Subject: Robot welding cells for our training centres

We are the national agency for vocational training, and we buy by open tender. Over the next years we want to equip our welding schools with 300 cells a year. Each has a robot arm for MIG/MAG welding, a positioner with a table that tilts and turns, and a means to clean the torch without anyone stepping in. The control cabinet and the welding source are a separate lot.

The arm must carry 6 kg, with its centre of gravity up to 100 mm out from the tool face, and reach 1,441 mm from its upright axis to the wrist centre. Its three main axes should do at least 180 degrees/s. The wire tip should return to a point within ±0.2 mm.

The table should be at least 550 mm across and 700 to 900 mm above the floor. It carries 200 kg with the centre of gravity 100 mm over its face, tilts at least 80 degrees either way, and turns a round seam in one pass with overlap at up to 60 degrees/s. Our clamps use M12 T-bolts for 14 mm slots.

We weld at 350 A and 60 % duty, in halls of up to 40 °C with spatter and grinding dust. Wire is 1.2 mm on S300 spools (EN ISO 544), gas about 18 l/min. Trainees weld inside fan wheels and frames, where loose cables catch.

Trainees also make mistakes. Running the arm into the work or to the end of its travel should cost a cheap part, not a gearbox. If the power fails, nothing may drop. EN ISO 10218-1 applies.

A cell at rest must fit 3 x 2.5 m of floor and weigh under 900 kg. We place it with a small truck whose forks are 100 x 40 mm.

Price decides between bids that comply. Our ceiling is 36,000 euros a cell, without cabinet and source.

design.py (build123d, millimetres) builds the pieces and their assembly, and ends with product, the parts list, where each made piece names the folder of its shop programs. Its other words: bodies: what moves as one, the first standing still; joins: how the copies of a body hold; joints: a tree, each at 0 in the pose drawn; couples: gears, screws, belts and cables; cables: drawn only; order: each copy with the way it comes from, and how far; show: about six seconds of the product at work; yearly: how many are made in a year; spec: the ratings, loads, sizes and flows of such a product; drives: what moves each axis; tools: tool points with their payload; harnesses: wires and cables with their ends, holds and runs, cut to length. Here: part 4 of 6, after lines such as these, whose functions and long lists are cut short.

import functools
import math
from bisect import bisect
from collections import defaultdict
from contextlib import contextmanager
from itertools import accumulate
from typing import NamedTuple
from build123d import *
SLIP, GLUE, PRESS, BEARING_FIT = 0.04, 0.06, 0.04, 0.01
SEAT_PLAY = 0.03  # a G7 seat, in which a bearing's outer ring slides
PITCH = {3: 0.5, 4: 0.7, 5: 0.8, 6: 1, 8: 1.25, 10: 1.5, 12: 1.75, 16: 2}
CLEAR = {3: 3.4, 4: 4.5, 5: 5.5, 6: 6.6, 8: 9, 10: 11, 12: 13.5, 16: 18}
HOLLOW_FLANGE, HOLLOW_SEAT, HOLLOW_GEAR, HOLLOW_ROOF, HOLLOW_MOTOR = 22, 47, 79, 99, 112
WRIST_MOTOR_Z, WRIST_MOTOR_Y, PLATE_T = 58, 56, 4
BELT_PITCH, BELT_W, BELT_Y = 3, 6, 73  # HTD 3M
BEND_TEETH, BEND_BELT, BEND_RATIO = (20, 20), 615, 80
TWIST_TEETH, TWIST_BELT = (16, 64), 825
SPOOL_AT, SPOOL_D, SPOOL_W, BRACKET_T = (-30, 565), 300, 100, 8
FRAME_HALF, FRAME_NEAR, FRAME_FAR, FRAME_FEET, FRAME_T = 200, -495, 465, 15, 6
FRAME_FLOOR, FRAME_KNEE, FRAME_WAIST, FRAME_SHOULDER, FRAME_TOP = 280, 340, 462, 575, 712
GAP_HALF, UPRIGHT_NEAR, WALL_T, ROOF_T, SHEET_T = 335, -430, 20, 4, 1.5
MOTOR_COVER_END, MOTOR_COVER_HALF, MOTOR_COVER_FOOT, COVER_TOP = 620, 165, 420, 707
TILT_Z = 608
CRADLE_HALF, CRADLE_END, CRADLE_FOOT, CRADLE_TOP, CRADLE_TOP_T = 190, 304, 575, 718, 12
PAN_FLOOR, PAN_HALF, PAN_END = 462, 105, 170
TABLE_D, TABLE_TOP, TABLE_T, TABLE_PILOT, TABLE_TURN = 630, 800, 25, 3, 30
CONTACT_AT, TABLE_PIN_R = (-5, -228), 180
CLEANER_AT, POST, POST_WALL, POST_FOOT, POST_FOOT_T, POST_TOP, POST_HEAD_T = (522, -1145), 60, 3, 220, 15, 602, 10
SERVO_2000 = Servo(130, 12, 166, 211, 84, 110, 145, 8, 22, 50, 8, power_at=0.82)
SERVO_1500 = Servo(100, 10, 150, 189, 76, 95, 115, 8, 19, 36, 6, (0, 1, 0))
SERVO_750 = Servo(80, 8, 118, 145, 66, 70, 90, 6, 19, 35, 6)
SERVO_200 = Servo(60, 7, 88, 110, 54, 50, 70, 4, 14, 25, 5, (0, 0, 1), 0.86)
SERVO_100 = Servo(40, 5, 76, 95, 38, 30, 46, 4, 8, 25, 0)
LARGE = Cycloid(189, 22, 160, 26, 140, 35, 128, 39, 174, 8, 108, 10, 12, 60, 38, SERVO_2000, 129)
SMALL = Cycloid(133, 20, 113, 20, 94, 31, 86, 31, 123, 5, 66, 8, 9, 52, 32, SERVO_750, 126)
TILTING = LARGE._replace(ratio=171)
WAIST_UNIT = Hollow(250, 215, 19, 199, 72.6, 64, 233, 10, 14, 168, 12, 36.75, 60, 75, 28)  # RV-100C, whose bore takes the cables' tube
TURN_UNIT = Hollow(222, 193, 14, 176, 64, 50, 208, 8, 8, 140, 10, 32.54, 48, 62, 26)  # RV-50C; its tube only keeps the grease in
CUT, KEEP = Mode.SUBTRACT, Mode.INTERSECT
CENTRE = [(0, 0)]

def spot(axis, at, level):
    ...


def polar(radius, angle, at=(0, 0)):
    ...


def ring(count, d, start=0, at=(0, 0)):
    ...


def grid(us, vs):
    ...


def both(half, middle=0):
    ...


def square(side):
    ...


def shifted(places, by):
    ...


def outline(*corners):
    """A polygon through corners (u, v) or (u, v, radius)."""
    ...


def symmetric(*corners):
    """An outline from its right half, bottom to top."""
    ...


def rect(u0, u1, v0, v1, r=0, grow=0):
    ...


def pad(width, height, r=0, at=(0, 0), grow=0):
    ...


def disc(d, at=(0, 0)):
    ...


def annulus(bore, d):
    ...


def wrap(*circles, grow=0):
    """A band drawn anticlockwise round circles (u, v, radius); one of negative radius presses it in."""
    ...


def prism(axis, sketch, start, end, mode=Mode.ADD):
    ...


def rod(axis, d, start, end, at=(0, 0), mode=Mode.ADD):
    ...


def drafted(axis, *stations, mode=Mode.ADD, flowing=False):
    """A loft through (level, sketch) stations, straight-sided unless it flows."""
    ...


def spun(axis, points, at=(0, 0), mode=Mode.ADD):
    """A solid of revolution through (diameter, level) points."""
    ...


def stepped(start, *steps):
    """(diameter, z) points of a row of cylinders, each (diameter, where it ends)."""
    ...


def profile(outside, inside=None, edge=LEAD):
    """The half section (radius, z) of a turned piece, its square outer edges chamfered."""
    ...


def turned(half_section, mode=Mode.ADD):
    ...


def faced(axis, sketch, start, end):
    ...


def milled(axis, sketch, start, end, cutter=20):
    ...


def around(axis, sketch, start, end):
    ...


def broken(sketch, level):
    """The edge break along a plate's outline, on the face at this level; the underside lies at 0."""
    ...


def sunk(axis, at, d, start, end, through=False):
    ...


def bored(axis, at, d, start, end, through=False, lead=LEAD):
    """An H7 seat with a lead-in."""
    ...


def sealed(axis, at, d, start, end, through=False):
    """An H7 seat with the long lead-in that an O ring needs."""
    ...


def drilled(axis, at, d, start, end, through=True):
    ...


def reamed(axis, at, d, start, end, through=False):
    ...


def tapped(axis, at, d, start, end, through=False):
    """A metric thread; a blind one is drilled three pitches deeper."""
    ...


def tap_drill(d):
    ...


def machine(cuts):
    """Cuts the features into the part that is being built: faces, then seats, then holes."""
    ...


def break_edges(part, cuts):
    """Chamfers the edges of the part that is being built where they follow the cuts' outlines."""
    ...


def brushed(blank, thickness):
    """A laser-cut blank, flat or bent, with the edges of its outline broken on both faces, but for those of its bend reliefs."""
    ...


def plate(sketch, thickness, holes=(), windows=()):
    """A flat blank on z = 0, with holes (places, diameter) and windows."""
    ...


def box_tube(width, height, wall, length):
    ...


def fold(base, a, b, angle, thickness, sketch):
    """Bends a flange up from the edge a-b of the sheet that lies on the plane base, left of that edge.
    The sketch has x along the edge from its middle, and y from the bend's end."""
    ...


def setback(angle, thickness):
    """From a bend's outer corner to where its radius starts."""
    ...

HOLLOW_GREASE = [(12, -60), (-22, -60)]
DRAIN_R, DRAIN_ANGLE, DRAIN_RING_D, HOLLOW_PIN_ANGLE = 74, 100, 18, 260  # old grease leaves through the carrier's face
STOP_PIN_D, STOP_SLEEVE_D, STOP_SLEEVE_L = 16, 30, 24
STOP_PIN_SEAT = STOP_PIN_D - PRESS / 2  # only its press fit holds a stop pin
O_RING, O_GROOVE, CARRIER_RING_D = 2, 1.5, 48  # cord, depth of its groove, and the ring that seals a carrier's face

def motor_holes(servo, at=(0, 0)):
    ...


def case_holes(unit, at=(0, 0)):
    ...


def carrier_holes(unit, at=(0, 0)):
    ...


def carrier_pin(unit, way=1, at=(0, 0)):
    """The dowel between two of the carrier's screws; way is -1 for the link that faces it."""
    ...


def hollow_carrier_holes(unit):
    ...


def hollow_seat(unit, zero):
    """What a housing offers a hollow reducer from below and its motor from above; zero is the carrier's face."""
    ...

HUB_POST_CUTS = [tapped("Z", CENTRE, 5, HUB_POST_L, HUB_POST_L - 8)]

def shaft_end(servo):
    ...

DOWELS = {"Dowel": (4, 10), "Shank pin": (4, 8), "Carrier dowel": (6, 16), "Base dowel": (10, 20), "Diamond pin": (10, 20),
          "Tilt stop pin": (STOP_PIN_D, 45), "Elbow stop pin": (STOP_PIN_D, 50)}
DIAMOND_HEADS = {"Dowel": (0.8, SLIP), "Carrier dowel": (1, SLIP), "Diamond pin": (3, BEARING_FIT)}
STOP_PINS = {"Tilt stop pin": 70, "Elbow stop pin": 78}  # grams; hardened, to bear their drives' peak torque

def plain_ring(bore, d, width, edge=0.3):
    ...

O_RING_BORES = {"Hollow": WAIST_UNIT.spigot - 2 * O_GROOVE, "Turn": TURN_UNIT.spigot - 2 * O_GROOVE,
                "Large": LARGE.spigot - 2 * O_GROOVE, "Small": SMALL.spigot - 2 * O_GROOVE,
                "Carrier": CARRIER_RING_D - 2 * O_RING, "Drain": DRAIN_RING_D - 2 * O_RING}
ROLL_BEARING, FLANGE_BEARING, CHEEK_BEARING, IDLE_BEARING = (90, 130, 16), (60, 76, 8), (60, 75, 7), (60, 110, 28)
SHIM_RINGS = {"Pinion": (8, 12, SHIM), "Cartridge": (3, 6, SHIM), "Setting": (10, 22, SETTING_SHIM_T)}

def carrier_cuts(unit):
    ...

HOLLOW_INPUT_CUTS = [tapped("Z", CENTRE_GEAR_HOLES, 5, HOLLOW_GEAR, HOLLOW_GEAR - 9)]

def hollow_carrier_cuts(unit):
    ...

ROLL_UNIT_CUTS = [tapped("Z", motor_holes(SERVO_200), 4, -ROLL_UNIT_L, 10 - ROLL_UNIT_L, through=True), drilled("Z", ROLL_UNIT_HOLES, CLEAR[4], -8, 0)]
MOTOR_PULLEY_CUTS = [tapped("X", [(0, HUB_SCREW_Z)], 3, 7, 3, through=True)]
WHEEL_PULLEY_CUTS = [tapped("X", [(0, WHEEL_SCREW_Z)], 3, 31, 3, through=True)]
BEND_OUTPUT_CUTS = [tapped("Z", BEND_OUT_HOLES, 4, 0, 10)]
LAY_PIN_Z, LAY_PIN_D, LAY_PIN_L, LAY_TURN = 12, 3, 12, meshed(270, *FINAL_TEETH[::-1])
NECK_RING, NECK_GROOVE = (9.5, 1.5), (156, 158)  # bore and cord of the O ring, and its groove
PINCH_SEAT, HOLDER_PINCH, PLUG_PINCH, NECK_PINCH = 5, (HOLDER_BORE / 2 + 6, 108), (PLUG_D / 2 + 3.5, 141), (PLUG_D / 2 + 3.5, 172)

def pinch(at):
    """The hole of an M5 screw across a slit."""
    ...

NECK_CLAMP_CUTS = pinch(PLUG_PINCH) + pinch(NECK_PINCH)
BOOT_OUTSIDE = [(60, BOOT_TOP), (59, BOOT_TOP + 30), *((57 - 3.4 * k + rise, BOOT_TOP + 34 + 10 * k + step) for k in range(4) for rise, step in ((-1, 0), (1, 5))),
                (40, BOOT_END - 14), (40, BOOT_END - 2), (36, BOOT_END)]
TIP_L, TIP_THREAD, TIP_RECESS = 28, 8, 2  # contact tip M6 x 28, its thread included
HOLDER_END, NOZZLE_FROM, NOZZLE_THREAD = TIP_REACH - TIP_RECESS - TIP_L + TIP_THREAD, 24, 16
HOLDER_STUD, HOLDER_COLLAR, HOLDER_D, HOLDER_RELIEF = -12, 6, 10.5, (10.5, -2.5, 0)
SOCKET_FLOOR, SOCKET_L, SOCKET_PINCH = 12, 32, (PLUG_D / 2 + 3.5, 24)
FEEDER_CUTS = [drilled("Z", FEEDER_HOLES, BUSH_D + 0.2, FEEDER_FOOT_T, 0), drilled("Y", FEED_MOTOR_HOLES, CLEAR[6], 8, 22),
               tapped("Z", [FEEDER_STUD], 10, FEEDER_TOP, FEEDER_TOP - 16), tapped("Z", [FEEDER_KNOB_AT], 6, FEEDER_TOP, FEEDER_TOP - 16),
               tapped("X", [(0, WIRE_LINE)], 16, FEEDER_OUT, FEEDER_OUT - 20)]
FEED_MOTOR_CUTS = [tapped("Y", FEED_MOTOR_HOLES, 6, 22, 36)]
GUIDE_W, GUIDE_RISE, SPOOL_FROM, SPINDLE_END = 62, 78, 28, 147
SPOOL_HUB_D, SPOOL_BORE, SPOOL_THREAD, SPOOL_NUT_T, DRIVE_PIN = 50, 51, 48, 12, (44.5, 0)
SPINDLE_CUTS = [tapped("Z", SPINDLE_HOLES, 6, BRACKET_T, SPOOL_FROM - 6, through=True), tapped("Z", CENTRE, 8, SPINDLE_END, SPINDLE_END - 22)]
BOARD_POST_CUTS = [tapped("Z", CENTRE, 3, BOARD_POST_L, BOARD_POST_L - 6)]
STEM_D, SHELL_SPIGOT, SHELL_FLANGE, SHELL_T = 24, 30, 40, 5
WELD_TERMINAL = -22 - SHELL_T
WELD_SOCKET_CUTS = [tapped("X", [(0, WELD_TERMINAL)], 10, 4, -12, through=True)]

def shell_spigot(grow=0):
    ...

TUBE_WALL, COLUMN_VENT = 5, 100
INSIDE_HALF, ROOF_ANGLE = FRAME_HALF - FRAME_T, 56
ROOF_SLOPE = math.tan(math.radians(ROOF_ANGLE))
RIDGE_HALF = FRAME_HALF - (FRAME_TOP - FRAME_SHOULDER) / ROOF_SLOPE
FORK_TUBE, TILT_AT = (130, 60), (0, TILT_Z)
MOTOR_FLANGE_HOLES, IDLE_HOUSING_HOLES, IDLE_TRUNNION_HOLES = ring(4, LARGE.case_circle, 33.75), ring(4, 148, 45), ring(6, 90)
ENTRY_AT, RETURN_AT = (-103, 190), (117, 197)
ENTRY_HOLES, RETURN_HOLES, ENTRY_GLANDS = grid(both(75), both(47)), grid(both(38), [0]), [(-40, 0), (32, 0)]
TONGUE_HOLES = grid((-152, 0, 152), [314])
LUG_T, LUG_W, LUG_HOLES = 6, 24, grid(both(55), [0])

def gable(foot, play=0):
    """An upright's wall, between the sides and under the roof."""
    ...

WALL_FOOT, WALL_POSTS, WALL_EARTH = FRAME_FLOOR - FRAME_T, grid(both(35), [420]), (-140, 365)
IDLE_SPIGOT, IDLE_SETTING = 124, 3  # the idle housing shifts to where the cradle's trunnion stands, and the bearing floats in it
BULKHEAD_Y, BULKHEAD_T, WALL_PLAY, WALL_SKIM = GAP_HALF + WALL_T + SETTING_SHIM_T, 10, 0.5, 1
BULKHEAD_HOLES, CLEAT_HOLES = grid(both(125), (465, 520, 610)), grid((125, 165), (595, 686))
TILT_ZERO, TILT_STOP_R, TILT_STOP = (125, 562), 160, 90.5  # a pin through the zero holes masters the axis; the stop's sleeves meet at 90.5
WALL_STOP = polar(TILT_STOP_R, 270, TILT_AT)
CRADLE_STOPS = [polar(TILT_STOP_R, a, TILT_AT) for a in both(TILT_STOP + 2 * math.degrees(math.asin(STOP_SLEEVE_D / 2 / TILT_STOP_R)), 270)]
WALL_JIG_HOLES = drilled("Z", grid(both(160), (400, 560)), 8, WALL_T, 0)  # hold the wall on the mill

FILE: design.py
DRIVE_WALL_CUTS = [WALL_JIG_HOLES, sunk("Z", [TILT_AT], LARGE.case + 4, WALL_T, WALL_T - WALL_SKIM),
                   sealed("Z", [TILT_AT], LARGE.spigot, WALL_T - WALL_SKIM, 0, through=True),
                   tapped("Z", case_holes(LARGE, TILT_AT) + shifted(MOTOR_FLANGE_HOLES, TILT_AT), 8, WALL_T, 0, through=True),
                   tapped("Z", BULKHEAD_HOLES, 10, 0, 12), reamed("Z", [WALL_STOP], STOP_PIN_SEAT, WALL_T, 0, through=True),
                   reamed("Z", [TILT_ZERO], 8, WALL_T, 0, through=True)]
IDLE_WALL_CUTS = [tapped("Z", shifted(IDLE_HOUSING_HOLES, TILT_AT), 8, WALL_T, 0, through=True),
                  tapped("Z", WALL_POSTS, 5, WALL_T, WALL_T - 12), tapped("Z", [WALL_EARTH], 6, WALL_T, WALL_T - 12)]


def drive_wall_blank():
    with BuildPart() as p:
        plate(gable(FRAME_FLOOR, WALL_PLAY), WALL_T)
    return p.part


def make_drive_wall():
    with BuildPart() as p:
        add(brushed(drive_wall_blank(), WALL_T))
        machine(DRIVE_WALL_CUTS)
    return p.part


def make_bulkhead():
    with BuildPart() as p:
        plate(gable(WALL_FOOT), BULKHEAD_T, [(BULKHEAD_HOLES + [TILT_ZERO], CLEAR[10])], [rect(-100, 100, TILT_Z - 102, 2 * TILT_Z, 80), rect(-100, 100, 320, 470, 20)])
    return p.part


def make_idle_wall():
    with BuildPart() as p:
        plate(gable(WALL_FOOT), WALL_T, [([TILT_AT], IDLE_SPIGOT + IDLE_SETTING)])
        machine(IDLE_WALL_CUTS)
    return p.part


def far_wall_blank():
    with BuildPart() as p:
        plate(gable(FRAME_FEET), FRAME_T, windows=[symmetric((145, MOTOR_COVER_FOOT + 20, 20), (145, TILT_Z + 14, 20), (96, TILT_Z + 84, 20))])
    return p.part


def make_far_wall():
    return brushed(far_wall_blank(), FRAME_T)


def near_wall_blank():
    with BuildPart() as p:
        plate(gable(FRAME_WAIST), FRAME_T, windows=[rect(-88, 88, FRAME_WAIST - 30, TILT_Z + 86, 20)])
    return p.part


def make_near_wall():
    return brushed(near_wall_blank(), FRAME_T)


END_PANEL_CUTS = [tapped("Z", shifted(ENTRY_HOLES, ENTRY_AT) + shifted(RETURN_HOLES, RETURN_AT), 5, FRAME_T, 0, through=True),
                  drilled("Z", TONGUE_HOLES, CLEAR[5], FRAME_T, 0)]


def make_end_panel():
    with BuildPart() as p:
        plate(rect(-INSIDE_HALF, INSIDE_HALF, FRAME_FEET, FRAME_KNEE), FRAME_T, windows=[pad(130, 74, 8, ENTRY_AT), pad(56, 40, 8, RETURN_AT)])
        machine(END_PANEL_CUTS)
    return p.part


def make_frame_floor():
    with BuildPart() as p:
        plate(rect(-INSIDE_HALF, INSIDE_HALF, -GAP_HALF, BULKHEAD_Y), FRAME_T)
    return p.part


def make_fork_tube():
    with BuildPart() as p:
        box_tube(*FORK_TUBE, TUBE_WALL, 2 * INSIDE_HALF)
    return p.part


def roof(width):
    back = setback(ROOF_ANGLE, ROOF_T)
    half, slope = RIDGE_HALF - back, (FRAME_TOP - FRAME_SHOULDER) / math.sin(math.radians(ROOF_ANGLE)) - back
    with BuildPart() as p:
        plate(pad(2 * half, width), ROOF_T)
        for s in (-1, 1):
            fold(Plane.XY, (s * half, -s * width / 2), (s * half, s * width / 2), ROOF_ANGLE, ROOF_T, rect(*both(width / 2), 0, slope))
    return p.part


def near_roof_blank():
    return roof(-GAP_HALF - UPRIGHT_NEAR)


def make_near_roof():
    return brushed(near_roof_blank(), ROOF_T)


def far_roof_blank():
    return roof(FRAME_FAR - GAP_HALF)


def make_far_roof():
    return brushed(far_roof_blank(), ROOF_T)


def make_frame_foot():
    with BuildPart() as p:
        plate(pad(100, 100, 10), FRAME_FEET, [([(24, 24)], CLEAR[16])])
    return p.part


LUG_CUTS = [tapped("Z", LUG_HOLES, 5, LUG_T, 0, through=True)]


def make_lug():
    with BuildPart() as p:
        plate(pad(140, LUG_W), LUG_T)
        machine(LUG_CUTS)
    return p.part


def end_cover(half, foot, depth, with_floor):
    """A tray with chamfered shoulders, its face on z = 0; the screws pass through its level flanges."""
    t, ridge = SHEET_T, RIDGE_HALF - 3
    right = [(half - 2 * t, foot + 2 * t * with_floor), (half - 2 * t, COVER_TOP - (half - ridge) * ROOF_SLOPE - setback(90 - ROOF_ANGLE, t)),
             (ridge - setback(ROOF_ANGLE, t), COVER_TOP - 2 * t)]
    corners = right + [(-x, y) for x, y in right[::-1]]
    with BuildPart() as p:
        plate(outline(*corners), t)
        for a, b in zip(corners, corners[1:] + corners[:with_floor]):
            relief = (Vector(*b) - Vector(*a)).normalized() * 0.5
            length, a, b = math.dist(a, b) - 1, Vector(*a) + relief, Vector(*b) - relief
            holes = [disc(CLEAR[5], (x, depth - 2 * t - LUG_W / 2)).outer_wire() for x, _ in LUG_HOLES if abs(a.Y - b.Y) < 1e-6]
            flange = Face(rect(*both(length / 2), 0, depth - 2 * t - 0.5).outer_wire(), holes)
            fold(Plane.XY, a, b, 90, t, flange)
    return p.part


NEAR_COVER_FACE = FRAME_NEAR + FRAME_T - SHEET_T


def near_cover_blank():
    return end_cover(INSIDE_HALF - 1, FRAME_KNEE + 1, UPRIGHT_NEAR - NEAR_COVER_FACE, False)


def make_near_cover():
    return brushed(near_cover_blank(), SHEET_T)


def far_cover_blank():
    return end_cover(MOTOR_COVER_HALF, MOTOR_COVER_FOOT, MOTOR_COVER_END - FRAME_FAR, True)


def make_far_cover():
    return brushed(far_cover_blank(), SHEET_T)


TONGUE_CUTS = [tapped("Z", TONGUE_HOLES, 5, FRAME_T, 0, through=True)]


def make_cover_tongue():
    with BuildPart() as p:
        plate(rect(-175, 175, FRAME_KNEE - 38, FRAME_KNEE + 28, 4), FRAME_T)
        machine(TONGUE_CUTS)
    return p.part


def make_entry_plate():
    with BuildPart() as p:
        plate(pad(170, 114, 4), PLATE_T, [(ENTRY_HOLES, CLEAR[5]), (ENTRY_GLANDS[:1], 32.4), (ENTRY_GLANDS[1:], 22)])
    return p.part


def make_return_plate():
    with BuildPart() as p:
        plate(pad(100, 50, 10), PLATE_T, [(RETURN_HOLES, CLEAR[5])], [shell_spigot(0.2)])
    return p.part


# ---------------------------------------------------------------- tilt axis, cradle and table

MOTOR_FLANGE_T, TILT_GREASE = LARGE.motor_l - WALL_T + WALL_SKIM, ring(2, 148, 75)
MOTOR_FLANGE = profile(stepped(0, (194, MOTOR_FLANGE_T)), stepped(0, (SERVO_2000.pilot, 18), (LARGE.tail + 6, 32), (LARGE.spigot, MOTOR_FLANGE_T)))
MOTOR_FLANGE_CUTS = [drilled("Z", MOTOR_FLANGE_HOLES, CLEAR[8], 0, MOTOR_FLANGE_T), tapped("Z", motor_holes(SERVO_2000), 8, 0, 15),
                     drilled("Z", TILT_GREASE, tap_drill(8), 0, 32), tapped("Z", TILT_GREASE, 8, 0, 11)]
IDLE_HOUSING = profile(stepped(-28, (IDLE_SPIGOT, 0), (168, 10)), stepped(-28, (76, -24), (IDLE_BEARING[1] + SEAT_PLAY, 10)))
IDLE_HOUSING_CUTS = [drilled("Z", IDLE_HOUSING_HOLES, 8 + IDLE_SETTING, 10, 0)]
IDLE_SHOULDER = GAP_HALF - CRADLE_END + WALL_T
CIRCLIP_D, CIRCLIP_T, CIRCLIP_AT = 57, 2, IDLE_SHOULDER + IDLE_BEARING[2]  # DIN 471, 60 x 2
CIRCLIP_GROOVE, IDLE_END = (CIRCLIP_AT, CIRCLIP_AT + 2.15), CIRCLIP_AT + 7
IDLE_TRUNNION = profile(stepped(-12, (108, 0), (70 - SLIP, IDLE_SHOULDER), (IDLE_BEARING[0] + BEARING_FIT, IDLE_END)), stepped(-12, (46, IDLE_END)), 1)
IDLE_TRUNNION_CUTS = [drilled("Z", IDLE_TRUNNION_HOLES, CLEAR[8], -12, 0)]


def make_motor_flange():
    with BuildPart() as p:
        turned(MOTOR_FLANGE)
        machine(MOTOR_FLANGE_CUTS)
    return p.part


def make_idle_housing():
    with BuildPart() as p:
        turned(IDLE_HOUSING)
        machine(IDLE_HOUSING_CUTS)
    return p.part


def make_idle_trunnion():
    with BuildPart() as p:
        turned(IDLE_TRUNNION)
        prism("Z", annulus(CIRCLIP_D, 70), *CIRCLIP_GROOVE, CUT)
        machine(IDLE_TRUNNION_CUTS)
    return p.part


def make_circlip():
    with BuildPart() as p:
        plate(annulus(CIRCLIP_D, CIRCLIP_D + 11), CIRCLIP_T, [(grid([31], both(6)), 2.5)], [rect(0, 40, -3, 3)])
    return p.part


CRADLE_UNDER = CRADLE_TOP - CRADLE_TOP_T
DRIVE_END_SEAT = GAP_HALF + WALL_SKIM - LARGE.out - CRADLE_END + WALL_T
DRIVE_END_HOLES = [(s * x, z) for x, z in CLEAT_HOLES for s in (-1, 1)]
DRIVE_END_CUTS = [bored("Z", [TILT_AT], LARGE.carrier, WALL_T, DRIVE_END_SEAT), sunk("Z", [TILT_AT], CARRIER_RING_D, DRIVE_END_SEAT, DRIVE_END_SEAT - O_GROOVE),
                  drilled("Z", carrier_holes(LARGE, TILT_AT), CLEAR[10], DRIVE_END_SEAT, 0),
                  reamed("Z", shifted([[-v for v in carrier_pin(LARGE)]], TILT_AT), 6, DRIVE_END_SEAT, DRIVE_END_SEAT - 9),
                  reamed("Z", [(-TILT_ZERO[0], TILT_ZERO[1])], 8, WALL_T, WALL_T - 14), reamed("Z", CRADLE_STOPS, STOP_PIN_SEAT, 0, WALL_T, through=True),
                  tapped("Z", DRIVE_END_HOLES, 10, 0, 12)]
IDLE_END_CUTS = [bored("Z", [TILT_AT], 70, WALL_T, 0, through=True), tapped("Z", shifted(IDLE_TRUNNION_HOLES, TILT_AT), 8, WALL_T, 0, through=True)]
PAN_HOLES = grid((-230, 0, 230), [CRADLE_FOOT + 11])
CRADLE_SIDE_CUTS = [tapped("Z", PAN_HOLES, 5, FRAME_T, 0, through=True)]


def cradle_end(cuts, play=0):
    half = CRADLE_HALF - FRAME_T - play
    with BuildPart() as p:
        plate(symmetric((145, TILT_Z - 80, 10), (half, CRADLE_FOOT), (half, CRADLE_UNDER - play)), WALL_T)
        machine(cuts)
    return p.part


def make_cradle_drive_end():
    return cradle_end(DRIVE_END_CUTS, WALL_PLAY)


def make_cradle_cleat():
    with BuildPart() as p:
        plate(rect(105, CRADLE_HALF - FRAME_T, CRADLE_FOOT, CRADLE_UNDER), BULKHEAD_T, [(CLEAT_HOLES, CLEAR[10])])
    return p.part


def make_cradle_idle_end():
    return cradle_end(IDLE_END_CUTS)


def make_cradle_side():
    with BuildPart() as p:
        plate(rect(-CRADLE_END, CRADLE_END, CRADLE_FOOT, CRADLE_UNDER), FRAME_T)
        machine(CRADLE_SIDE_CUTS)
    return p.part


TABLE_SEAT = TABLE_TOP - TABLE_T + TABLE_PILOT
CASE_SEAT, GEAR_CASE_PINS = CRADLE_TOP_T - 1.5, [polar(128, a) for a in both(75)]
CASE_FLANGE = TABLE_SEAT - CRADLE_UNDER - CASE_SEAT
GEAR_CASE_HOLES = [polar(129, a) for a in (0, 50, 100, 260, 310)] + [(-154, 71), (-154, -71)]


def gear_case_outline(grow=0):
    return wrap((0, 0, 116), (-112, 42, 38), (-112, -42, 38), grow=grow)


@functools.cache
def gear_case_casting():
    with BuildPart() as p:
        drafted("Z", (HOLLOW_SEAT - 3, gear_case_outline(23)), (CASE_FLANGE + 3, gear_case_outline(22.4)))
        drafted("Z", (CASE_FLANGE + 2, gear_case_outline()), (HOLLOW_SEAT + 30, gear_case_outline(-0.5)))
        drafted("Z", *((z, wrap((0, 0, 87), (-120, 35, 24), (-120, -35, 24), grow=g)) for z, g in ((HOLLOW_SEAT + 29, 1.2), (HOLLOW_MOTOR + 3, 0))))
    return p.part

GEAR_CASE_CUTS = [faced("Z", pad(460, 400), HOLLOW_SEAT - 4, HOLLOW_SEAT), faced("Z", pad(460, 400), HOLLOW_MOTOR + 4, HOLLOW_MOTOR),
                  around("Z", gear_case_outline(1), CASE_FLANGE + 4, CASE_FLANGE),
                  *(cut for cut in hollow_seat(TURN_UNIT, 0) if cut.kind not in ("face", "pocket")),
                  reamed("Z", GEAR_CASE_PINS, 10, HOLLOW_SEAT, CASE_FLANGE + 3, through=True),
                  drilled("Z", GEAR_CASE_HOLES, CLEAR[10], HOLLOW_SEAT, CASE_FLANGE + 3), tapped("Z", HOLLOW_GREASE, 8, HOLLOW_MOTOR, HOLLOW_ROOF, through=True)]


def make_gear_case():
    with BuildPart() as p:
        add(gear_case_casting())
        machine(GEAR_CASE_CUTS)
    return p.part


CONTACT_HOLES, CRADLE_POSTS = ring(2, 56), grid((-50, 30), [-165])
CRADLE_PINS = [(-y, -x) for x, y in GEAR_CASE_PINS]
# The gear case's seat is milled, and the holes are tapped and reamed, when the cradle is welded.
CASE_SEAT_CUT = milled("Z", Rot(Z=-90) * gear_case_outline(25), CRADLE_TOP_T, CASE_SEAT, 8)
CRADLE_TOP_CUTS = [tapped("Z", [(-y, -x) for x, y in GEAR_CASE_HOLES], 10, CASE_SEAT, 0, through=True), reamed("Z", CRADLE_PINS, 10, CASE_SEAT, 0, through=True),
                   tapped("Z", [*shifted(CONTACT_HOLES, CONTACT_AT), *CRADLE_POSTS], 5, CRADLE_TOP_T, 0, through=True),
                   reamed("Z", [polar(TABLE_PIN_R, TABLE_TURN - 45)], 8, CRADLE_TOP_T, 3)]  # a pin through the table masters its axis
CRADLE_TOP_OUTLINE = pad(2 * CRADLE_HALF, 2 * CRADLE_END)
CRADLE_TOP_EDGES = [broken(CRADLE_TOP_OUTLINE, CRADLE_TOP_T)]


def cradle_top_blank():
    with BuildPart() as p:
        plate(CRADLE_TOP_OUTLINE, CRADLE_TOP_T, [([CONTACT_AT], 40.5)], [Rot(Z=-90) * gear_case_outline(2)])
    return p.part


def make_cradle_top():
    with BuildPart() as p:
        add(cradle_top_blank())
        machine([CASE_SEAT_CUT, *CRADLE_TOP_CUTS])
        break_edges(p, CRADLE_TOP_EDGES)
    return p.part


def cradle_pan_blank():
    t, rim, low, end = SHEET_T, CRADLE_FOOT - 3 - PAN_FLOOR, TILT_Z - 66 - PAN_FLOOR, CRADLE_END - WALL_T - 2
    out = CRADLE_HALF + t - PAN_HALF
    side_angle, end_angle = math.degrees(math.atan2(rim, out)), math.degrees(math.atan2(low, end - PAN_END))
    x, y = PAN_HALF - setback(side_angle, t), PAN_END - setback(end_angle, t)
    side = math.hypot(rim, out) - setback(side_angle, t) - setback(90 - side_angle, t)
    ramp, lip = math.hypot(low, end - PAN_END) - setback(end_angle, t), 14 - setback(90 - side_angle, t)
    with BuildPart() as p:
        plate(symmetric((x - 2, -y), (x, 2 - y), (x, y - 2), (x - 2, y)), t)
        for s in (-1, 1):
            wall = fold(Plane.XY, (s * x, s * (2 - y)), (s * x, s * (y - 2)), side_angle, t, symmetric((y - 2, 0), (end, side * low / rim + 1), (end, side)))
            holes = [disc(CLEAR[5] + 1, (u, lip)).outer_wire() for u, _ in PAN_HOLES]
            fold(wall, (end, side), (-end, side), 90 - side_angle, t, Face(rect(-end, end, 0, lip + 10).outer_wire(), holes))
            fold(Plane.XY, (s * (x - 2), s * y), (s * (2 - x), s * y), end_angle, t, symmetric((x - 2, 0), (x - 1 + out * low / rim, ramp)))
    return p.part


def make_cradle_pan():
    return brushed(cradle_pan_blank(), SHEET_T)


TABLE_SLOT, TABLE_SLOT_FROM, TABLE_SCREW_SEAT = 14, 175, 14
SLOT_HEAD_W, SLOT_HEAD_H = 23, 10  # DIN 650, 14: the heads of M12 T-bolts slide in from the rim, sunk above the contact ring
WORK_HOLES, TABLE_PIN_HOLES, TABLE_BORE = ring(4, 100, 45), ring(4, 2 * TABLE_PIN_R, 45), 56
TABLE_DRAIN, TABLE_DOWEL = (polar(DRAIN_R, 270 - TABLE_TURN - a) for a in (DRAIN_ANGLE, HOLLOW_PIN_ANGLE))
TRACK, TRACK_T, TRACK_SEAT, TRACK_HOLES = (376, 512), 5, 0.5, ring(12, 390, 15)  # the unbroken ring that the brush runs on
SLOT_HEADS = [wrap(*((*polar(r, a), SLOT_HEAD_W / 2) for r in (TABLE_SLOT_FROM - 10, TABLE_D / 2 + 10))) for a in range(0, 360, 90)]
TABLE_HOLES = hollow_carrier_holes(TURN_UNIT)
TABLE_CUTS = [bored("Z", CENTRE, TURN_UNIT.carrier, 0, TABLE_PILOT), sunk("Z", TABLE_HOLES, 18, TABLE_T, TABLE_SCREW_SEAT),
              drilled("Z", TABLE_HOLES, CLEAR[TURN_UNIT.out_screw], TABLE_T, 0), tapped("Z", WORK_HOLES, 10, TABLE_T, 0, through=True),
              reamed("Z", TABLE_PIN_HOLES, 8, TABLE_T, 0, through=True), reamed("Z", [TABLE_DOWEL], 6, TABLE_PILOT, TABLE_PILOT + 9),
              tapped("Z", [TABLE_DRAIN], 12, TABLE_T, 0, through=True), sunk("Z", [TABLE_DRAIN], DRAIN_RING_D, TABLE_PILOT, TABLE_PILOT + O_GROOVE),
              milled("Z", annulus(TRACK[0] - 1, TRACK[1] + 1), 0, TRACK_SEAT), tapped("Z", TRACK_HOLES, 5, TRACK_SEAT, 10),
              *(milled("Z", head, 0, SLOT_HEAD_H) for head in SLOT_HEADS)]
TABLE_OUTLINE = (annulus(TABLE_BORE, TABLE_D) - [wrap(*((*polar(r, a), TABLE_SLOT / 2) for r in (TABLE_SLOT_FROM, TABLE_D))) for a in range(0, 360, 90)]).face()
TABLE_EDGES = [broken((disc(TABLE_D) - SLOT_HEADS).face(), 0), broken(TABLE_OUTLINE, TABLE_T)]


def table_blank():
    with BuildPart() as p:
        plate(TABLE_OUTLINE, TABLE_T)
    return p.part


def make_table():
    with BuildPart() as p:
        add(table_blank())
        machine(TABLE_CUTS)
        break_edges(p, TABLE_EDGES)
    return p.part


def make_contact_ring():
    with BuildPart() as p:
        plate(annulus(*TRACK), TRACK_T, [(TRACK_HOLES, CLEAR[5])])
    return p.part


SHOE_D, SHOE_T = 50, 14  # 350 A on 18 cm2 of copper graphite
BRUSH_TOP, SPRING_SEAT, BRUSH_HEAD, BRUSH_FOOT = TABLE_TOP - TABLE_T + TRACK_SEAT - TRACK_T - SHOE_T - CRADLE_TOP, -14, 12, -40
CONTACT_HOLDER = profile(stepped(-26, (40, 0), (74, 8), (38, 24)), stepped(-26, (16, SPRING_SEAT), (26, 24)))
CONTACT_HOLDER_CUTS = [drilled("Z", CONTACT_HOLES, CLEAR[5], 8, 0)]
CONTACT_BRUSH = profile(stepped(BRUSH_FOOT, (15.8, BRUSH_HEAD), (25.8, BRUSH_TOP)), edge=1)
CONTACT_BRUSH_CUTS = [tapped("Z", CENTRE, 10, BRUSH_FOOT, BRUSH_FOOT + 16), tapped("Z", CENTRE, 10, BRUSH_TOP, BRUSH_TOP - 16)]
SPRING_D, SPRING_WIRE = 24, 2.5


def make_contact_holder():
    with BuildPart() as p:
        turned(CONTACT_HOLDER)
        machine(CONTACT_HOLDER_CUTS)
    return p.part


def make_contact_brush():
    with BuildPart() as p:
        turned(CONTACT_BRUSH)
        machine(CONTACT_BRUSH_CUTS)
    return p.part


def make_contact_shoe():
    with BuildPart() as p:
        turned(profile(stepped(-12, (10, 0), (SHOE_D, SHOE_T)), edge=1))
    return p.part


def make_contact_spring():
    return plain_ring(SPRING_D - 2 * SPRING_WIRE, SPRING_D, BRUSH_HEAD - SPRING_SEAT, 0)


IMPELLER_D, IMPELLER_BACK = 440, 5


def make_impeller():
    """The work: a fan wheel with back plate, ten blades and a conical shroud."""
    r = IMPELLER_D / 2
    with BuildPart() as p:
        for k in range(10):
            prism("Z", Rot(Z=36 * k) * Pos(r - 3, 0) * Rot(Z=25) * rect(-125, 0, -1.5, 1.5), 1, 70)
        spun("Z", [(IMPELLER_D, 0), (IMPELLER_D, 37), (210, 60)], mode=KEEP)
        plate(disc(IMPELLER_D), IMPELLER_BACK, [(CENTRE, TABLE_BORE), (WORK_HOLES, CLEAR[10])])
        turned([(r, 36), (r, 39), (108, 61), (101, 66), (102, 78), (99, 78), (98, 64), (106, 58)])
    return p.part


# ---------------------------------------------------------------- torch cleaner, from the floor under its post

POST_L = POST_TOP - POST_FOOT_T - POST_HEAD_T
CLEANER_HOLES = [(x, y) for x in (-40, 62) for y in (-86, 76)]


def make_post_foot():
    with BuildPart() as p:
        plate(pad(POST_FOOT, POST_FOOT, 4), POST_FOOT_T, [(square(POST_FOOT - 40) + CENTRE, CLEAR[12])])
    return p.part


def make_post():
    with BuildPart() as p:
        box_tube(POST, POST, POST_WALL, POST_L)
    return p.part


def make_post_head():
    with BuildPart() as p:
        plate(rect(-62, 78, -98, 88, 4), POST_HEAD_T, [(CLEANER_HOLES, CLEAR[10])])
    return p.part


REAMER_AT, REAMER_Z, FILTER_AT, FILTER_Z, CUTTER_Z = (40, -103), 226, (17, 98), 74, 266
CUTTER_HOLES = grid([-120], (-46, -10))
DOOR_FACE, DOOR, DOOR_HINGES = 78, (-66, 61, 14, 349, 3), (56, 210)
CLEANER_CUTS = [tapped("Z", CLEANER_HOLES, 10, 0, 10, through=True), tapped("Z", [REAMER_AT], 16, REAMER_Z, REAMER_Z - 14, through=True),
                tapped("Z", [FILTER_AT], 12, FILTER_Z, FILTER_Z + 16), tapped("Z", CUTTER_HOLES, 5, CUTTER_Z, CUTTER_Z - 14)]


def make_cleaner():
    with BuildPart() as p:
        plate(rect(-60, 76, -96, 86, 4), 10)
        prism("Z", rect(-67, 78, -73, 65, 3), 9, 353)  # valve box
        prism("Z", rect(-80, 78, -133, -72, 3), 32, REAMER_Z)  # reamer's guard
        prism("X", rect(-128, -80, 36, REAMER_Z - 14), 79, 20, CUT)
        prism("Z", rect(-150, -66, -72, 15, 3), -50, CUTTER_Z)  # wire cutter's case
        prism("Z", rect(0, 76, 64, 110, 3), FILTER_Z, 321)  # spray chamber
        prism("X", pad(12, 44, 5, (86, 292)), 77, 66, CUT)
        prism("X", Face(rect(*DOOR, 1).outer_wire(), [rect(*DOOR).outer_wire()]), DOOR_FACE + 1, DOOR_FACE - 1.5, CUT)  # the door's seam
        for z in DOOR_HINGES:
            rod("Z", 7, *both(18, z), (DOOR_FACE + 1.5, DOOR[0]))
            prism("X", rect(DOOR[0], DOOR[0] + 14, *both(17, z), 2), DOOR_FACE - 1, DOOR_FACE + 1.5)
        for at in grid((DOOR[0] + 7, DOOR[1] - 7), (DOOR[2] + 8, DOOR[3] - 8)):
            spun("X", [(7, DOOR_FACE), (7, DOOR_FACE + 1), (4, DOOR_FACE + 2.2)], at)  # screw heads
        spun("Z", [(16, 352), (16, 372), (10, 374), (10, 384)], (-30, 40))  # oil filler
        machine(CLEANER_CUTS)
    return p.part


def make_cleaner_reamer():
    with BuildPart() as p:
        spun("Z", [(16, -14), (16, 0), (52, 0), (52, 80), (44, 82), (44, 100), (24, 100), (24, 86), (12, 86),
                   (12, 106), (9, 106), (9, 80)])  # the reamer goes over the contact tip
    return p.part


def make_cleaner_cutter():
    with BuildPart() as p:
        plate(rect(-128, -70, -56, 0, 4), 14, [(CUTTER_HOLES, CLEAR[5])])
        prism("Y", outline((-112, 13), (-84, 13), (-84, 46), (-72, 56), (-72, 74), (-112, 74)), -48, -14)
    return p.part


def make_cleaner_filter():
    with BuildPart() as p:
        spun("Z", [(12, 12), (12, 0), (18, 0), (18, -113), (34, -113), (34, -174), (28, -178), (28, -234), (10, -246), (10, -262)])
        spun("Z", [(26, -86), (30, -89), (30, -113)])  # knob
        rod("X", 30, 5, 31, (0, -150))  # gauge
        rod("X", 12, -5, -30, (0, -150))  # coupling for the air main
    return p.part


# ---------------------------------------------------------------- parts list

PIECES = {}
WHITE, BLACK, CREAM, BLUE, SLATE = "#e9e7de paint", "#141414 paint", "#dcd8c6 paint", "#0f55c4 paint", "#4a4946 paint"
MOTOR_BLACK, RUBBER = "#1c1c1e paint", "black rubber"


def made(material, finish, *names):
    for name in names:
        PIECES[name] = {"folder": name.lower().replace(" ", "_"), "material": material, "finish": finish}


def thread(male, d, start, end, pitch=None):
    return {"male": male, "d": d, "pitch": pitch or PITCH[d], "from": list(start), "to": list(end)}


def stud(d, start, end, pitch=None, male=True):
    return [thread(male, d, (0, 0, start), (0, 0, end), pitch)]


def threads_in(cuts):
    return [thread(False, c.d, spot(c.axis, at, c.start), spot(c.axis, at, c.end)) for c in cuts if c.kind == "tap" for at in c.at]


def bought(what, material, finish, grams, threads=None):
    """A unit as it is sold; grams names its parts."""
    for name, mass in grams.items():
        PIECES[name] = {"bought": what, "material": material, "finish": finish, "grams": mass}
        if threads and name == list(grams)[0]:
            PIECES[name]["threads"] = threads


made("cast iron", WHITE, "Base")
made("cast iron", CREAM, "Gear case")
made("ductile iron", WHITE, "Turret", "Upper arm")  # in A356 the arm would be near its fatigue limit at the windows' narrow ends
# The foundry heat-treats the A356 castings to T6; their steps leave it out
made("aluminium A356", WHITE, "Hood", "Elbow housing", "Roll housing", "Forearm", "Right cover", "Left cover")
made("aluminium A356", BLACK, "Wrist body")
made("aluminium 6061-T6", BLACK, "Wrist cap", "Gear lid")
made("aluminium 6061-T6", "aluminium", "Guide pipe", "Torch flange", "Ear plug")
made("aluminium 7075-T6", WHITE, "Roll shaft")
made("aluminium 5052-H32", WHITE, "Box cover", "Feeder bracket", "Shoulder cap", "Elbow cap")
made("aluminium 5052-H32", "aluminium", "Rating plate")
made("alloy steel 42CrMo4", "steel", "Centre gear", "Slewing pinion", "Turn gear", "Turn pinion", "Roll pinion", "Roll gear", "Scissor gear", "Layshaft", "Ring gear")
made("steel C45", "blackened steel", "Cable tube", "Wrist trunnion", "Tool flange", "Motor flange", "Idle housing", "Idle trunnion", "Seal sleeve",
     "Layshaft cartridge", "Turn tube")
made("steel C45", WHITE, "Shoulder ring", "Elbow ring")
made("structural steel S355", "zinc steel", "Waist stop")
made("mild steel S235", "zinc steel", "Motor plate", "Cable bracket")
made("mild steel S235", WHITE, "Connector plate", "Cell hatch", "Tie bar", "Spool bracket", "Stop post")
made("mild steel S235", SLATE, "Platform plate", "Pedestal foot")
made("mild steel S235", BLACK, "Platform leg", "Platform beam", "Leg pad", "Pedestal column", "Pedestal head", "Post foot", "Post", "Post head")
made("mild steel S235", CREAM, "Frame side", "Frame floor", "Frame foot", "Fork tube", "Drive wall", "Idle wall", "Far wall", "Near wall", "End panel", "Near roof",
     "Far roof", "Lug", "Cradle top", "Cradle side", "Cradle drive end", "Cradle idle end", "Bulkhead", "Cradle cleat")
made("mild steel S235", BLUE, "Cover tongue", "Entry plate", "Return plate")
made("galvanised steel DX51D", "zinc steel", "Base floor")
made("steel DC01", BLUE, "Near cover", "Far cover", "Cradle pan")
made("mild steel S235", "blackened steel", "Table")
made("acetal (POM)", "black plastic", "Pipe bush", "Tube liner")
made("phenolic laminate", "brown plastic", "Contact holder", "Feeder pad")
made("copper", "copper", "Torch neck", "Contact brush", "Contact ring")
made("brass C360", "brass", "Tip holder", "Neck shank")
made("brass C360", "nickel", "Gas nozzle")
made("rubber CR", RUBBER, "Boot")
made("rubber PU", RUBBER, "Waist buffer")
made("PC", "clear", "Spool cover")
made("spring steel", "steel", "Contact spring", "Scissor spring")
made("FR4", "green plastic", "Encoder board")

for name, size, rating, case, shaft in (("Large", SERVO_2000, "2 kW 6.4 N m", 6900, 2600), ("Slewing", SERVO_1500, "1.5 kW 4.8 N m", 3900, 1500),
                                        ("Elbow", SERVO_750, "750 W 2.4 N m", 2450, 850), ("Roll", SERVO_200, "200 W 0.64 N m", 950, 350),
                                        ("Wrist", SERVO_100, "100 W 0.32 N m", 500, 120)):
    bought(f"AC servo motor 220 V {rating} with brake and absolute encoder", "steel", MOTOR_BLACK, {f"{name} motor shaft": shaft, f"{name} motor": case},
           threads_in(shaft_end(size)))
for name, size, unit, grams in (("Hollow", 100, WAIST_UNIT, (11000, 7600, 900)), ("Turn", 50, TURN_UNIT, (8200, 5300, 1100))):
    bought(f"cycloidal reducer RV-{size}C-{unit.ratio}", "steel", "steel", {f"{name} reducer {part}": g for part, g in zip(("carrier", "case", "input"), grams)},
           threads_in(hollow_carrier_cuts(unit)))
    PIECES[f"{name} reducer input"]["threads"] = threads_in(HOLLOW_INPUT_CUTS)
for name, size, unit, grams in (("Large", 80, LARGE, (6100, 2800, 400)), ("Tilt", 80, TILTING, (6100, 2800, 400)), ("Small", 25, SMALL, (2350, 1200, 250))):
    bought(f"cycloidal reducer RV-{size}N-{unit.ratio}", "steel", WHITE, {f"{name} reducer {part}": g for part, g in zip(("carrier", "case", "input"), grams)},
           threads_in(carrier_cuts(unit)))
bought("strain wave reducer size 17, 30:1, with output shaft", "steel", "aluminium", {"Roll reducer case": 460, "Roll reducer output": 230, "Roll reducer input": 90},
       threads_in(ROLL_UNIT_CUTS))
bought("strain wave reducer size 17, 80:1, flat, with input shaft", "steel", "steel", {"Bend reducer output": 150, "Bend reducer case": 240, "Bend reducer input": 50},
       threads_in(BEND_OUTPUT_CUTS))
for place, size, inner, outer in (("Roll", "crossed roller bearing RB9016 90 x 130 x 16", 340, 410), ("Flange", "crossed roller bearing RA6008 60 x 76 x 8", 42, 48),
                                  ("Cheek", "ball bearing 6712-2RS 60 x 75 x 7", 28, 34), ("Idle", "self-aligning ball bearing 2212-2RS 60 x 110 x 28", 480, 610)):
    bought(size, "steel", "steel", {f"{place} bearing inner": inner, f"{place} bearing outer": outer})
for name, size in (("Pinion bearing inner", "BEARING 608"), ("Pinion bearing outer", "BEARING 608"), ("Layshaft bearing inner", "BEARING 6900"),
                   ("Layshaft bearing outer", "BEARING 6900"), ("Washer", "ISO7089 M16"), ("Nut", "ISO4032 M6"), ("Earth stud", "ISO4762 M6x16"),
                   ("Lock nut", "ISO7040 M6"), ("Setting washer", "ISO7089 M8"), ("Neck O ring", f"ORING {NECK_RING[0]}x{NECK_RING[1]}")):
    PIECES[name] = {"bought": size}
for name, (d, length) in DOWELS.items():
    if name in STOP_PINS:
        bought(f"hardened dowel pin ISO 8734 A {d} m6 x {length}", "steel", "steel", {name: STOP_PINS[name]})
    elif name not in DIAMOND_HEADS:
        PIECES[name] = {"bought": f"ISO2338 {d}x{length}"}
for name, bore in O_RING_BORES.items():
    PIECES[f"{name} O ring"] = {"bought": f"ORING {bore:g}x{O_RING}"}
for (name, (bore, d, thickness)), grams in zip(SHIM_RINGS.items(), (0.1, 0.03, 1.2)):
    bought(f"peelable shim ring {bore} x {d} x {thickness}", "steel", "steel", {f"{name} shim": grams})
for name, grams in zip(DIAMOND_HEADS, (0.8, 2.8, 10)):
    bought("diamond locating pin {} x {}, hardened and ground".format(*DOWELS[name]), "steel", "steel", {name: grams})
bought("circlip DIN 471 60 x 2", "spring steel", "blackened steel", {"Circlip": 13})
bought("toothed lock washer DIN 6798 A 6.4", "steel", "zinc steel", {"Toothed washer": 0.3})
bought("peelable shim ring 122 x 130 x 0.2", "steel", "steel", {"Roll shim": 2.4})
bought("peelable shim ring 72 x 76 x 0.2", "steel", "steel", {"Flange shim": 0.7})
bought(f"slotted spring pin {LAY_PIN_D} x {LAY_PIN_L}", "spring steel", "steel", {"Bevel pin": 0.4})
bought("slotted spring pin 4 x 10", "spring steel", "steel", {"Scissor pin": 0.6})
bought("felt ring 55 x 63 x 4", "felt", "grey plastic", {"Felt ring": 1})
bought("silicone foam ring 55 x 59.5 x 10", "foam", RUBBER, {"Pipe seal": 2})
bought("shaft seal 60 x 75 x 8", "rubber NBR", RUBBER, {"Tube seal": 22})
bought("shaft seal 48 x 62 x 8", "rubber NBR", RUBBER, {"Turn seal": 17})
bought("shaft seal 100 x 115 x 8", "rubber NBR", RUBBER, {"Roll seal": 36})
bought("shaft seal 90 x 105 x 8", "rubber NBR", RUBBER, {"Gear seal": 33})
bought("shaft seal 65 x 75 x 5", "rubber NBR", RUBBER, {"Flange seal": 9})
bought("timing pulley HTD 3M, 20 teeth, bore 8", "aluminium", "aluminium", {"Bend pulley": 7}, threads_in(MOTOR_PULLEY_CUTS))
bought("timing pulley HTD 3M, 16 teeth, bore 8", "aluminium", "aluminium", {"Twist motor pulley": 5}, threads_in(MOTOR_PULLEY_CUTS))
bought("timing pulley HTD 3M, 64 teeth, dished, bore 8", "aluminium", "aluminium", {"Twist pulley": 60}, threads_in(WHEEL_PULLEY_CUTS))
bought(f"timing belt HTD {BEND_BELT}-3M-{BELT_W}", "rubber CR", RUBBER, {"Bend belt": 9})
bought(f"timing belt HTD {TWIST_BELT}-3M-{BELT_W}", "rubber CR", RUBBER, {"Twist belt": 12})
bought("hardened bevel pinion shaft, module 0.8, 15 teeth", "steel", "steel", {"Bevel pinion": 14})
bought("hardened bevel gear, module 0.8, 30 teeth, bore 8, with pin hole", "steel", "steel", {"Bevel wheel": 15})
SENSOR = {"Collision sensor": ("aluminium", "#1d1f2a paint", 460, []), "Sensor spring": ("spring steel", "steel", 60, []),
          "Neck holder": ("aluminium", "aluminium", 250, pinch(HOLDER_PINCH)), "Sensor lid": ("aluminium", "aluminium", 180, []),
          "Holder insulator": ("phenolic laminate", "brown plastic", 30, []), "Neck clamp": ("brass", "brass", 620, NECK_CLAMP_CUTS)}
for name, (material, finish, grams, cuts) in SENSOR.items():
    bought("torch collision sensor 24 V with insulated neck holder", material, finish, {name: grams}, threads_in(cuts))
bought("rubber cap for the collision sensor's port 28 x 14", "rubber CR", RUBBER, {"Sensor cap": 2})
bought("torch cable plug 22, 400 A, with a two-pole flying lead", "brass", "brass", {"Torch plug": 170})
bought("heat-shrink silicone sleeve 20", "silicone", RUBBER, {"Neck sleeve": 9})
bought("torch nozzle insulator 350 A, M12 x 1 in M16", "phenolic laminate", "brass", {"Nozzle insulator": 14},
       stud(12, HOLDER_COLLAR + 4, NOZZLE_FROM - 1, 1, male=False) + stud(16, NOZZLE_FROM, NOZZLE_FROM + NOZZLE_THREAD))
bought("contact tip M6 x 28 for 1.2 wire", "copper", "copper", {"Contact tip": 9}, stud(6, 0, -TIP_THREAD))
bought("wire feed gear motor 24 V 80 W with its drive roll", "steel", MOTOR_BLACK, {"Feeder motor": 2000, "Feed roll": 200}, threads_in(FEED_MOTOR_CUTS))
PIECES["Feed roll"]["finish"] = "steel"
bought("wire drive plate with pressure roll and gas valve 24 V", "aluminium", "aluminium", {"Feeder": 1000}, threads_in(FEEDER_CUTS))
TORCH_SOCKET = "torch cable socket 22, 400 A, M16, with wire guide, gas nipple and insulating shell"
bought(TORCH_SOCKET, "brass", "brass", {"Feeder socket": 320}, stud(16, 0, -16) + threads_in(pinch(SOCKET_PINCH)))
bought(TORCH_SOCKET, "PA6-GF30", "black plastic", {"Feeder socket shell": 20})
bought("insulating collar bush for M6, 9 x 10, collar 18 x 3", "phenolic laminate", "brown plastic", {"Collar bush": 1.4})
bought("terminal cap for M10 and 70 mm2 cable", "silicone", RUBBER, {"Terminal cap": 9})
bought("pressure knob M6", "PA6", "black plastic", {"Feeder knob": 20}, stud(6, 0, -12))
bought("insulating spool hub 50 with drive pin and friction brake", "PA6", "black plastic", {"Spool spindle": 420, "Spool hub": 160}, threads_in(SPINDLE_CUTS))
PIECES["Spool hub"]["threads"] = stud(SPOOL_THREAD, SPINDLE_END - 4, SPOOL_FROM + SPOOL_W - 4, 2)
bought("spool hub nut M48 x 2", "PA6", "black plastic", {"Spool nut": 50}, stud(SPOOL_THREAD, 0, SPOOL_NUT_T, 2, male=False))
bought("wire spool S300", "PS", "clear", {"Spool": 650})
bought("welding wire 1.2, rest of a 15 kg coil", "steel", "copper", {"Wire coil": 3400})
bought("star knob M8 x 20", "PA6", "black plastic", {"Cover knob": 30}, stud(8, 0, -20))
bought("cable grommet 20 for a 32 hole", "rubber CR", RUBBER, {"Harness grommet": 22})
bought("cable grommet 24 for a 32 hole", "rubber CR", RUBBER, {"Weld grommet": 20})
bought("cable grommet 10 for a 22 hole", "rubber CR", RUBBER, {"Entry grommet": 6})
bought("insulating wire conduit bulkhead fitting M16 x 1.5 with ceramic eyelet", "PA6-GF30", "black plastic", {"Conduit socket": 16}, stud(16, 0, -18, 1.5))
bought("gland nut M16 x 1.5", "PA6", "black plastic", {"Conduit nut": 1.5}, stud(16, 0, 6, 1.5, male=False))
bought("bend guard for a 12 wire conduit", "rubber CR", RUBBER, {"Conduit guard": 32})
bought("cable gland M32 x 1.5 for 13 to 21", "PA6", "black plastic", {"Cable gland": 28}, stud(32, 0, -10, 1.5))
bought("gland nut M32 x 1.5", "PA6", "black plastic", {"Gland nut": 4}, stud(32, 0, 6, 1.5, male=False))
bought("flanged elbow gland 90 degrees, split, for a 20 bundle", "PA6", "black plastic", {"Conduit elbow": 30})
bought("cable clip DIN 3016, 20", "steel", "zinc steel", {"Cable clip": 14})
bought("cable clip DIN 3016, 24", "steel", "zinc steel", {"Weld clip": 17})
bought("band clip 55 with two cable eyes", "PA6", "black plastic", {"Pipe clip": 4})
bought("hexagon spacer M5 x 60", "steel", "zinc steel", {"Tie post": 26}, stud(5, 0, -10))
bought("hexagon spacer M5 x 15", "steel", "zinc steel", {"Hub post": 6}, stud(5, 0, -8) + threads_in(HUB_POST_CUTS))
bought("hexagon spacer M3 x 20", "brass", "brass", {"Board post": 4}, stud(3, 0, -PLATE_T) + threads_in(BOARD_POST_CUTS))
bought("stop pad 22 x 46 x 10", "PA6", "black plastic", {"Arm buffer": 10})
bought("polyurethane buffer sleeve 16 x 30 x 24, 90 Shore A", "TPU", RUBBER, {"Stop sleeve": 15})
bought("copper graphite earthing shoe 50 x 14 with stud M10, 400 A", "copper", "copper", {"Contact shoe": 160}, stud(10, 0, -12))
bought("modular heavy-duty connector 24 B with plug and locking lever, 250 V: 8 poles 40 A, 8 poles 16 A, 36 poles 10 A and earth", "aluminium", "#b4b6b5 paint",
       {"Power socket": 690})
bought("heavy-duty connector 6 B with plug and locking lever, 24 gold-plated poles and earth", "aluminium", "#b4b6b5 paint", {"Encoder socket": 290})
WELDING_SOCKET = "welding socket 50-70 in its insulating front shell, with plug, 400 A"
bought(WELDING_SOCKET, "brass", RUBBER, {"Weld socket": 260}, stud(STEM_D, 0, WELD_TERMINAL + 11, 1.5) + threads_in(WELD_SOCKET_CUTS))
bought(WELDING_SOCKET, "bakelite", "black plastic", {"Front shell": 14})
bought("insulating rear shell for a welding socket 50-70", "bakelite", "black plastic", {"Rear shell": 5})
bought("panel nut M24 x 1.5", "brass", "brass", {"Weld socket nut": 16}, stud(24, 0, 6, 1.5, male=False))
bought("bulkhead gas fitting M14 x 1.5", "brass", "brass", {"Gas port": 55}, stud(14, 0, -18, 1.5))
bought("panel nut M14 x 1.5", "brass", "brass", {"Gas port nut": 8}, stud(14, 0, 6, 1.5, male=False))
bought("torch cleaning station 24 V 6 bar", "steel", CREAM, {"Cleaner": 11000}, threads_in(CLEANER_CUTS))
bought("nozzle reamer head 12, turned and lifted 25 by air", "steel", "aluminium", {"Cleaner reamer": 1400}, stud(16, 0, -14))
bought("wire cutter head", "steel", "blackened steel", {"Cleaner cutter": 900})
bought("air filter regulator with gauge, 6 bar", "aluminium", "aluminium", {"Cleaner filter": 400}, stud(12, 0, 12))
bought("fan wheel 440, tack welded", "steel", "#3b3a3c paint", {"Impeller": 10000})
PIECES["Impeller"]["prop"] = True


# ---------------------------------------------------------------- copies, in the order of assembly
# Cap screws are of class 12.9. Screws on the arm and the cradle are set with thread locker; motor flanges, the gear lid, and
# plugs and screws that end in a grease room are set with sealant. Neither is listed as a join

PLACES, BODIES, JOINS, STEPS = defaultdict(list), {"ground": []}, [], [[]]
FRONT, BEHIND = (0, 0, 1), (0, 0, -1)


def on(frame, axis, at, level, way=1, spin=0):
    """A place whose z runs along an axis of the frame."""
    return frame * Location(Plane(spot(axis, at, level), x_dir=spot(axis, (1, 0), 0), z_dir=spot(axis, (0, 0), way))) * Rot(Z=spin)


def facing(frame, z):
    return frame * Pos(Z=z) * Rot(X=180)


def point(frame, *at):
    return [round(v, 3) for v in (frame * Pos(*at)).position]


def heading(frame, *way):
    return [round(v, 6) for v in (frame * Pos(*way)).position - frame.position]


def copy(name, place, link):
    PLACES[name].append(place)
    BODIES.setdefault(link, []).append(f"{name}-{len(PLACES[name])}")
    return BODIES[link][-1]


def step(copies, frame=None, way=FRONT, travel=100, path=None, **words):
    if path:
        words["path"] = [heading(frame, *move) for move in path]
    elif frame is not None and STEPS[-1] and not words:
        words.update({"from": heading(frame, *way), "travel": travel})
    STEPS[-1].append({"put": list(copies), **words})


def put(name, place, link, way=FRONT, travel=100, path=None, **joins):
    """One copy, coming from the given side of its own frame. joins: kind = the copies that it is joined to."""
    one = copy(name, place, link)
    step([one], place, way, travel, path)
    JOINS.extend([one, other, kind] for kind, others in joins.items() for other in ([others] if isinstance(others, str) else others))
    return one


def begin_group():
    STEPS.append([])


def fit_group(name, frame, way=FRONT, travel=100, path=None):
    STEPS[-2].append({"group": name, "steps": STEPS[-1]})
    STEPS.pop()
    step([f"@{name}"], frame, way, travel, path)

@contextmanager
def aside(name, frame, way=FRONT, travel=100, path=None):
    """A sub-assembly that is built on the bench and then fitted."""
    begin_group()
    yield
    fit_group(name, frame, way, travel, path)


def screws(m, length, frame, holes, z, link, way=1, kind="Cap screw", travel=None, path=None):
    """Screws whose heads bear on the level z of the frame and face along way."""
    name = f"{kind} M{m}x{length}"
    standard = {"Cap screw": 4762, "Button screw": 7380, "Set screw": 4026, "Bolt": 4017}[kind]
    PIECES[name] = {"bought": f"ISO{standard} M{m}x{length}"}
    copies = [copy(name, on(frame, "Z", at, z, way), link) for at in holes]
    step(copies, frame, (0, 0, way), travel or length + 2, path)
    return copies


def buttons(m, length, frame, holes, z, link, way=1):
    return screws(m, length, frame, holes, z, link, way, "Button screw")


def set_screw(m, length, frame, z, tip, link):
    screws(m, length, on(frame, "X", (0, z), 0), CENTRE, tip + length, link, kind="Set screw")


def grease_plug(frame, link, m=8):
    screws(m, m, frame, CENTRE, -0.5, link, kind="Set screw")


def pinch_screw(frame, at, link):
    screws(5, 16, on(frame, "Y", at, PINCH_SEAT), CENTRE, 0, link, travel=40)


def dowel(name, mouth, link, owner, proud=None):
    """A pin that is pressed into the copy owner, and stands out along the z of mouth."""
    length = DOWELS[name][1]
    return put(name, mouth * Pos(Z=(proud or length / 2) - length), link, press=owner)


def clocking_pin(name, frame, at, level, way, link, owner):
    """A diamond pin beside a spigot on the frame's z, its lands across the radius."""
    dowel(name, on(frame, "Z", at, level, way, way * math.degrees(math.atan2(at[1], at[0]))), link, owner)


def dowel_pair(face, places, link, owner):
    """A round pin and a diamond pin."""
    (x0, y0), (x1, y1) = places
    dowel("Base dowel", face * Pos(x0, y0), link, owner)
    dowel("Diamond pin", face * Pos(x1, y1) * Rot(Z=math.degrees(math.atan2(y1 - y0, x1 - x0))), link, owner)


def stop_pin(name, mouth, link, owner):
    put("Stop sleeve", mouth, link, press=dowel(name, mouth, link, owner, STOP_SLEEVE_L + 1))


def shims(name, frame, holes, z, link, way=FRONT):
    step([copy(name, frame * Pos(*at, z), link) for at in holes], frame, way)


def bolts(frame, holes, z, length):
    for at in holes:
        way_in = [(0, 0, length + 5), (*at, 0)]
        put("Washer", on(frame, "Z", at, z), "ground", path=way_in)
        screws(16, length, frame, [at], z + 3, "ground", kind="Bolt", path=way_in)


def bearing(name, place, inner, outer, way, travel=100, shaft=None, seat=None, fit="press"):
    rings = copy(f"{name} bearing inner", place, inner), copy(f"{name} bearing outer", place, outer)
    step(rings, place, way, travel)
    JOINS.extend([one, other, fit] for one, other in zip(rings, (shaft, seat)) if other)
    return rings


JOINTS, COUPLES, DRIVES = [], [], []


def hinge(name, carrier, frame, way=1, moves=None, **words):
    JOINTS.append({"name": name, "type": "hinge", "on": carrier, "moves": moves or name, "at": point(frame), "axis": heading(frame, 0, 0, way), **words})


def couple(follows, drive, between, **words):
    COUPLES.append({"follows": follows, "drive": drive, "between": list(between), **words})


# axis: range from the pose as drawn, degrees a second, rated and peak N m
AXES = {"waist": ((-170, 170), 230, 450, 1150), "shoulder": ((-90, 155), 200, 600, 1800), "elbow": ((-170, 83), 230, 225, 600),
        "roll": ((-150, 150), 430, 17, 32), "bend": ((-180, 45), 430, 18, 43), "twist": ((-210, 210), 630, 6, 15),
        "tilt": ((-90, 90), 70, 780, 1950), "turn": ((-360, 360), 70, 450, 1150)}


def servo(size, place, link, axis, travel=100):
    """A motor, fitted shaft first."""
    parts = copy(f"{size} motor", place, link), copy(f"{size} motor shaft", place, f"{axis} rotor")
    step(parts, place, BEHIND, travel)
    _, speed, rated, peak = AXES[axis]
    DRIVES.append({"joint": axis, "by": list(parts), "rated": rated, "peak": peak, "speed": speed, "brake": True, **({"with": "bend"} if axis == "twist" else {})})
    return parts


HOLLOW_PIECES = {"waist": ("Hollow", "Cable tube", "Tube seal", "Centre gear", "Slewing pinion"), "turn": ("Turn", "Turn tube", "Turn seal", "Turn gear", "Turn pinion")}
